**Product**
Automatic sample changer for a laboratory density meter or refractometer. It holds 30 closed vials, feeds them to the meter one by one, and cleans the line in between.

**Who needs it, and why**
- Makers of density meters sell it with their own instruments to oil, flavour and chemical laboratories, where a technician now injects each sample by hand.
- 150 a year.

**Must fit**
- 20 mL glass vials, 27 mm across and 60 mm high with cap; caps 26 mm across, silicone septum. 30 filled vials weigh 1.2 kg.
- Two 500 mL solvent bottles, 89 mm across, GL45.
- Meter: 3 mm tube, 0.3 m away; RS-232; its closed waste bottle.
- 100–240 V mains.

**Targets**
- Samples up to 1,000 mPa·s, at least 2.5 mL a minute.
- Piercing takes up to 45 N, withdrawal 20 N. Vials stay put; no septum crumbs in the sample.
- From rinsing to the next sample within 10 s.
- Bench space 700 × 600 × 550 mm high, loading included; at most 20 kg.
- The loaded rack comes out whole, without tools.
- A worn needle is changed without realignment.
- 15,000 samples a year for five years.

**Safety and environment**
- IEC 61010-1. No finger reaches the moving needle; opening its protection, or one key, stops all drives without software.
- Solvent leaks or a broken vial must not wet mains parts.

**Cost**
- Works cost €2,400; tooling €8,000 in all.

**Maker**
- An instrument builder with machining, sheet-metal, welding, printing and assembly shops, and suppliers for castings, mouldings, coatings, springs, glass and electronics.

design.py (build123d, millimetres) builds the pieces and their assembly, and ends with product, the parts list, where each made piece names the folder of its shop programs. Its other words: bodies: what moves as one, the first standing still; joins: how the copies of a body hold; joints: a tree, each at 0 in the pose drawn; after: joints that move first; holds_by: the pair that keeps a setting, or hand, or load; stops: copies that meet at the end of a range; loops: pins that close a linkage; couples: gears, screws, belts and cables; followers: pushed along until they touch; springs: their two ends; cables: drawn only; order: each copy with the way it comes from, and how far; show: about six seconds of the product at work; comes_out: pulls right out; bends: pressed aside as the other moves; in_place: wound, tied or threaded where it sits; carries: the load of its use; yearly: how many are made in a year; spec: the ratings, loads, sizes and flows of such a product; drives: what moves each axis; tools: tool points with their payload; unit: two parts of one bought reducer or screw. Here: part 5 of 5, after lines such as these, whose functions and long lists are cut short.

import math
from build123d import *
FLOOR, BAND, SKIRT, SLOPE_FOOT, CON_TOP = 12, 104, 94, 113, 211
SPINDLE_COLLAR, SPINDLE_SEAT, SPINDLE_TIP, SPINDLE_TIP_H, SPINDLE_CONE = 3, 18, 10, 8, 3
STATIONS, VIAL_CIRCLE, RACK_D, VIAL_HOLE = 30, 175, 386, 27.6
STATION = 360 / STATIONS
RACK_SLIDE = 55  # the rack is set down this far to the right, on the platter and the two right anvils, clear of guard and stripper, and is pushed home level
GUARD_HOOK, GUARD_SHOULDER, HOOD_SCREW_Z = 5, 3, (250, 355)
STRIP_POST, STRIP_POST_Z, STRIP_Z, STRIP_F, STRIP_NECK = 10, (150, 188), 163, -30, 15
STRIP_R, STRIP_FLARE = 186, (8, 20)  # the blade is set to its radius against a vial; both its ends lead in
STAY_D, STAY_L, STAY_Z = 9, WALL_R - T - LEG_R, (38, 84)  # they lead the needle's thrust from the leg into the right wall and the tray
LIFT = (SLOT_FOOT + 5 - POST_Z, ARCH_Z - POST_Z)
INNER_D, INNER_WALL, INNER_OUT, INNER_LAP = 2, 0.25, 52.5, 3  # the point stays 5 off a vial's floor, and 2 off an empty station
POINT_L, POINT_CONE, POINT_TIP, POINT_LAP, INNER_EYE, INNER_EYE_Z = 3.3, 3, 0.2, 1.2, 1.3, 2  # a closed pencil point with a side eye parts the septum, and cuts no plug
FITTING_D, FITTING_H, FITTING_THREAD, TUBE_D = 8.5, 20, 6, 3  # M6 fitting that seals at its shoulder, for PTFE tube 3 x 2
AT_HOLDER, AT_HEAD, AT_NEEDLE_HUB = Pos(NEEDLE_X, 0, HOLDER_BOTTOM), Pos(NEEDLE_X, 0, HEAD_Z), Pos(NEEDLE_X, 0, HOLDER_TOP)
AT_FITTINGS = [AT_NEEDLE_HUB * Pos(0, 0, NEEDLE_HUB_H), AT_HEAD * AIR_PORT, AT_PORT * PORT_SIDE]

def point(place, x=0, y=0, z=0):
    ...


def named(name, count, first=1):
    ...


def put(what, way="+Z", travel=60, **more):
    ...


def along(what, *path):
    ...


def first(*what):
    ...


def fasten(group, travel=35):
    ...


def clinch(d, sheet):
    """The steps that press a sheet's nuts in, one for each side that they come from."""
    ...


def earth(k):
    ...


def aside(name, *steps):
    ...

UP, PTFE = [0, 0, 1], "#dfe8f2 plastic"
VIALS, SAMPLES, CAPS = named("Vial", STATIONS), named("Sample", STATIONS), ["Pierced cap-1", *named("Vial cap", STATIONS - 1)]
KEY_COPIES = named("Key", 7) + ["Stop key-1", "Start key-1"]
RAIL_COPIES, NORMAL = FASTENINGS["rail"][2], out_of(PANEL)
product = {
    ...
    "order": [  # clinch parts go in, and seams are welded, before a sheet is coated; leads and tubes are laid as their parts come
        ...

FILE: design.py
        *[along(f"Leg stay-{k}", (0, -16, 0), (-14, 0, 0), (0, 0, SKIRT + 4 - z), (-180, 0, 0)) for k, z in enumerate(STAY_Z, 1)], fasten("stays"),
        along("Stripper-1", (0, -19, 0), (0, 0, 260)), put(named("Washer", 2, 7), "-Y", 15), fasten("stripper", 15),
        aside("key board", first("Key board-1"), put(KEY_COPIES, NORMAL), put("Display-1", NORMAL), fasten("display")),
        aside("cover", first("Console cover-1"), put("Lid ledge-1", "-Z", 20), put(named("Panel standoff", 4), NORMAL), *earth(4), put("Membrane-1", NORMAL), put("Overlay-1", NORMAL),
              put("@key board", [-v for v in NORMAL], 40), fasten("key board")),
        put("@cover", travel=230), fasten("cover left"), fasten("cover right"), aside("lid", first("Lid-1"), *earth(5)), put("@lid"), fasten("lid"),
        put(named("Cartridge clip", 2), "+Y"), fasten("dryer clip"), fasten("trap clip"), *[along(name, (0, 0, 45), (0, 100, 0)) for name in ("Desiccant cartridge-1", "Liquid trap-1")],
        along("Guard-1", (0, 0, GUARD_HOOK), (0, -13, 0), (0, 0, 230)), put("Knob-1", "+X", 30),
        along("@rack", (RACK_SLIDE, 0, 0), (0, 0, SPINDLE_TIP_H + 10), (RACK_D, 0, 0)), put("Rack pin-1", travel=80),
        put("Bottle stand-1", travel=160), fasten("stand"), put(named("Rubber pad", 2), "-Z", 20),
        aside("shelf", first("Bottle shelf-1"), *clinch(3, "Bottle shelf")), put("@shelf", "+Y", 120), fasten("shelf left"), fasten("shelf right"),
        put(named("Bottle", 2), travel=100), put(named("Bottle cap", 2)), put(named("Tube nipple", 2)), put(named("Tag", 2), "-Y"), {"put": named("Tag ring", 2), "in_place": "opened"},
    ],
    "show": [
        {"move": {"lift": LIFT[1]}, "seconds": 0.6}, {"move": {"transfer": 180}, "seconds": 0.8}, {"move": {"lift": LIFT[0]}, "seconds": 0.9},
        {"move": {"lift": LIFT[1]}, "seconds": 0.9}, {"move": {"transfer": 0}, "seconds": 0.8}, {"move": {"lift": LIFT[0]}, "seconds": 0.8},
        {"move": {"table": -STATION}, "seconds": 0.5}, {"move": {"table": -STATIONS // 2 * STATION}, "seconds": 1.6},
    ],
    "carries": [{"on": CAPS[:1], "newtons": 45}],
    "spec": {"grams": 15000, "size": [562, 494, 387], "volts": 230, "watts": 50,  # the mass is an estimate
             "loads": [{"on": "Air head-1", "newtons": 60, "way": UP}, {"on": "Stripper-1", "newtons": 20, "way": UP, "at": [-STRIP_R - 1, 0, STRIP_Z]}, {"in": "Manifold-1", "bar": 2}],
             "flows": [{"of": "oil", "bar": 1, "in": point(AT_HEAD, z=POINT_L + INNER_EYE_Z - INNER_OUT), "out": point(AT_FITTINGS[0], z=FITTING_H - 1), "bore": 1.2}]},
}
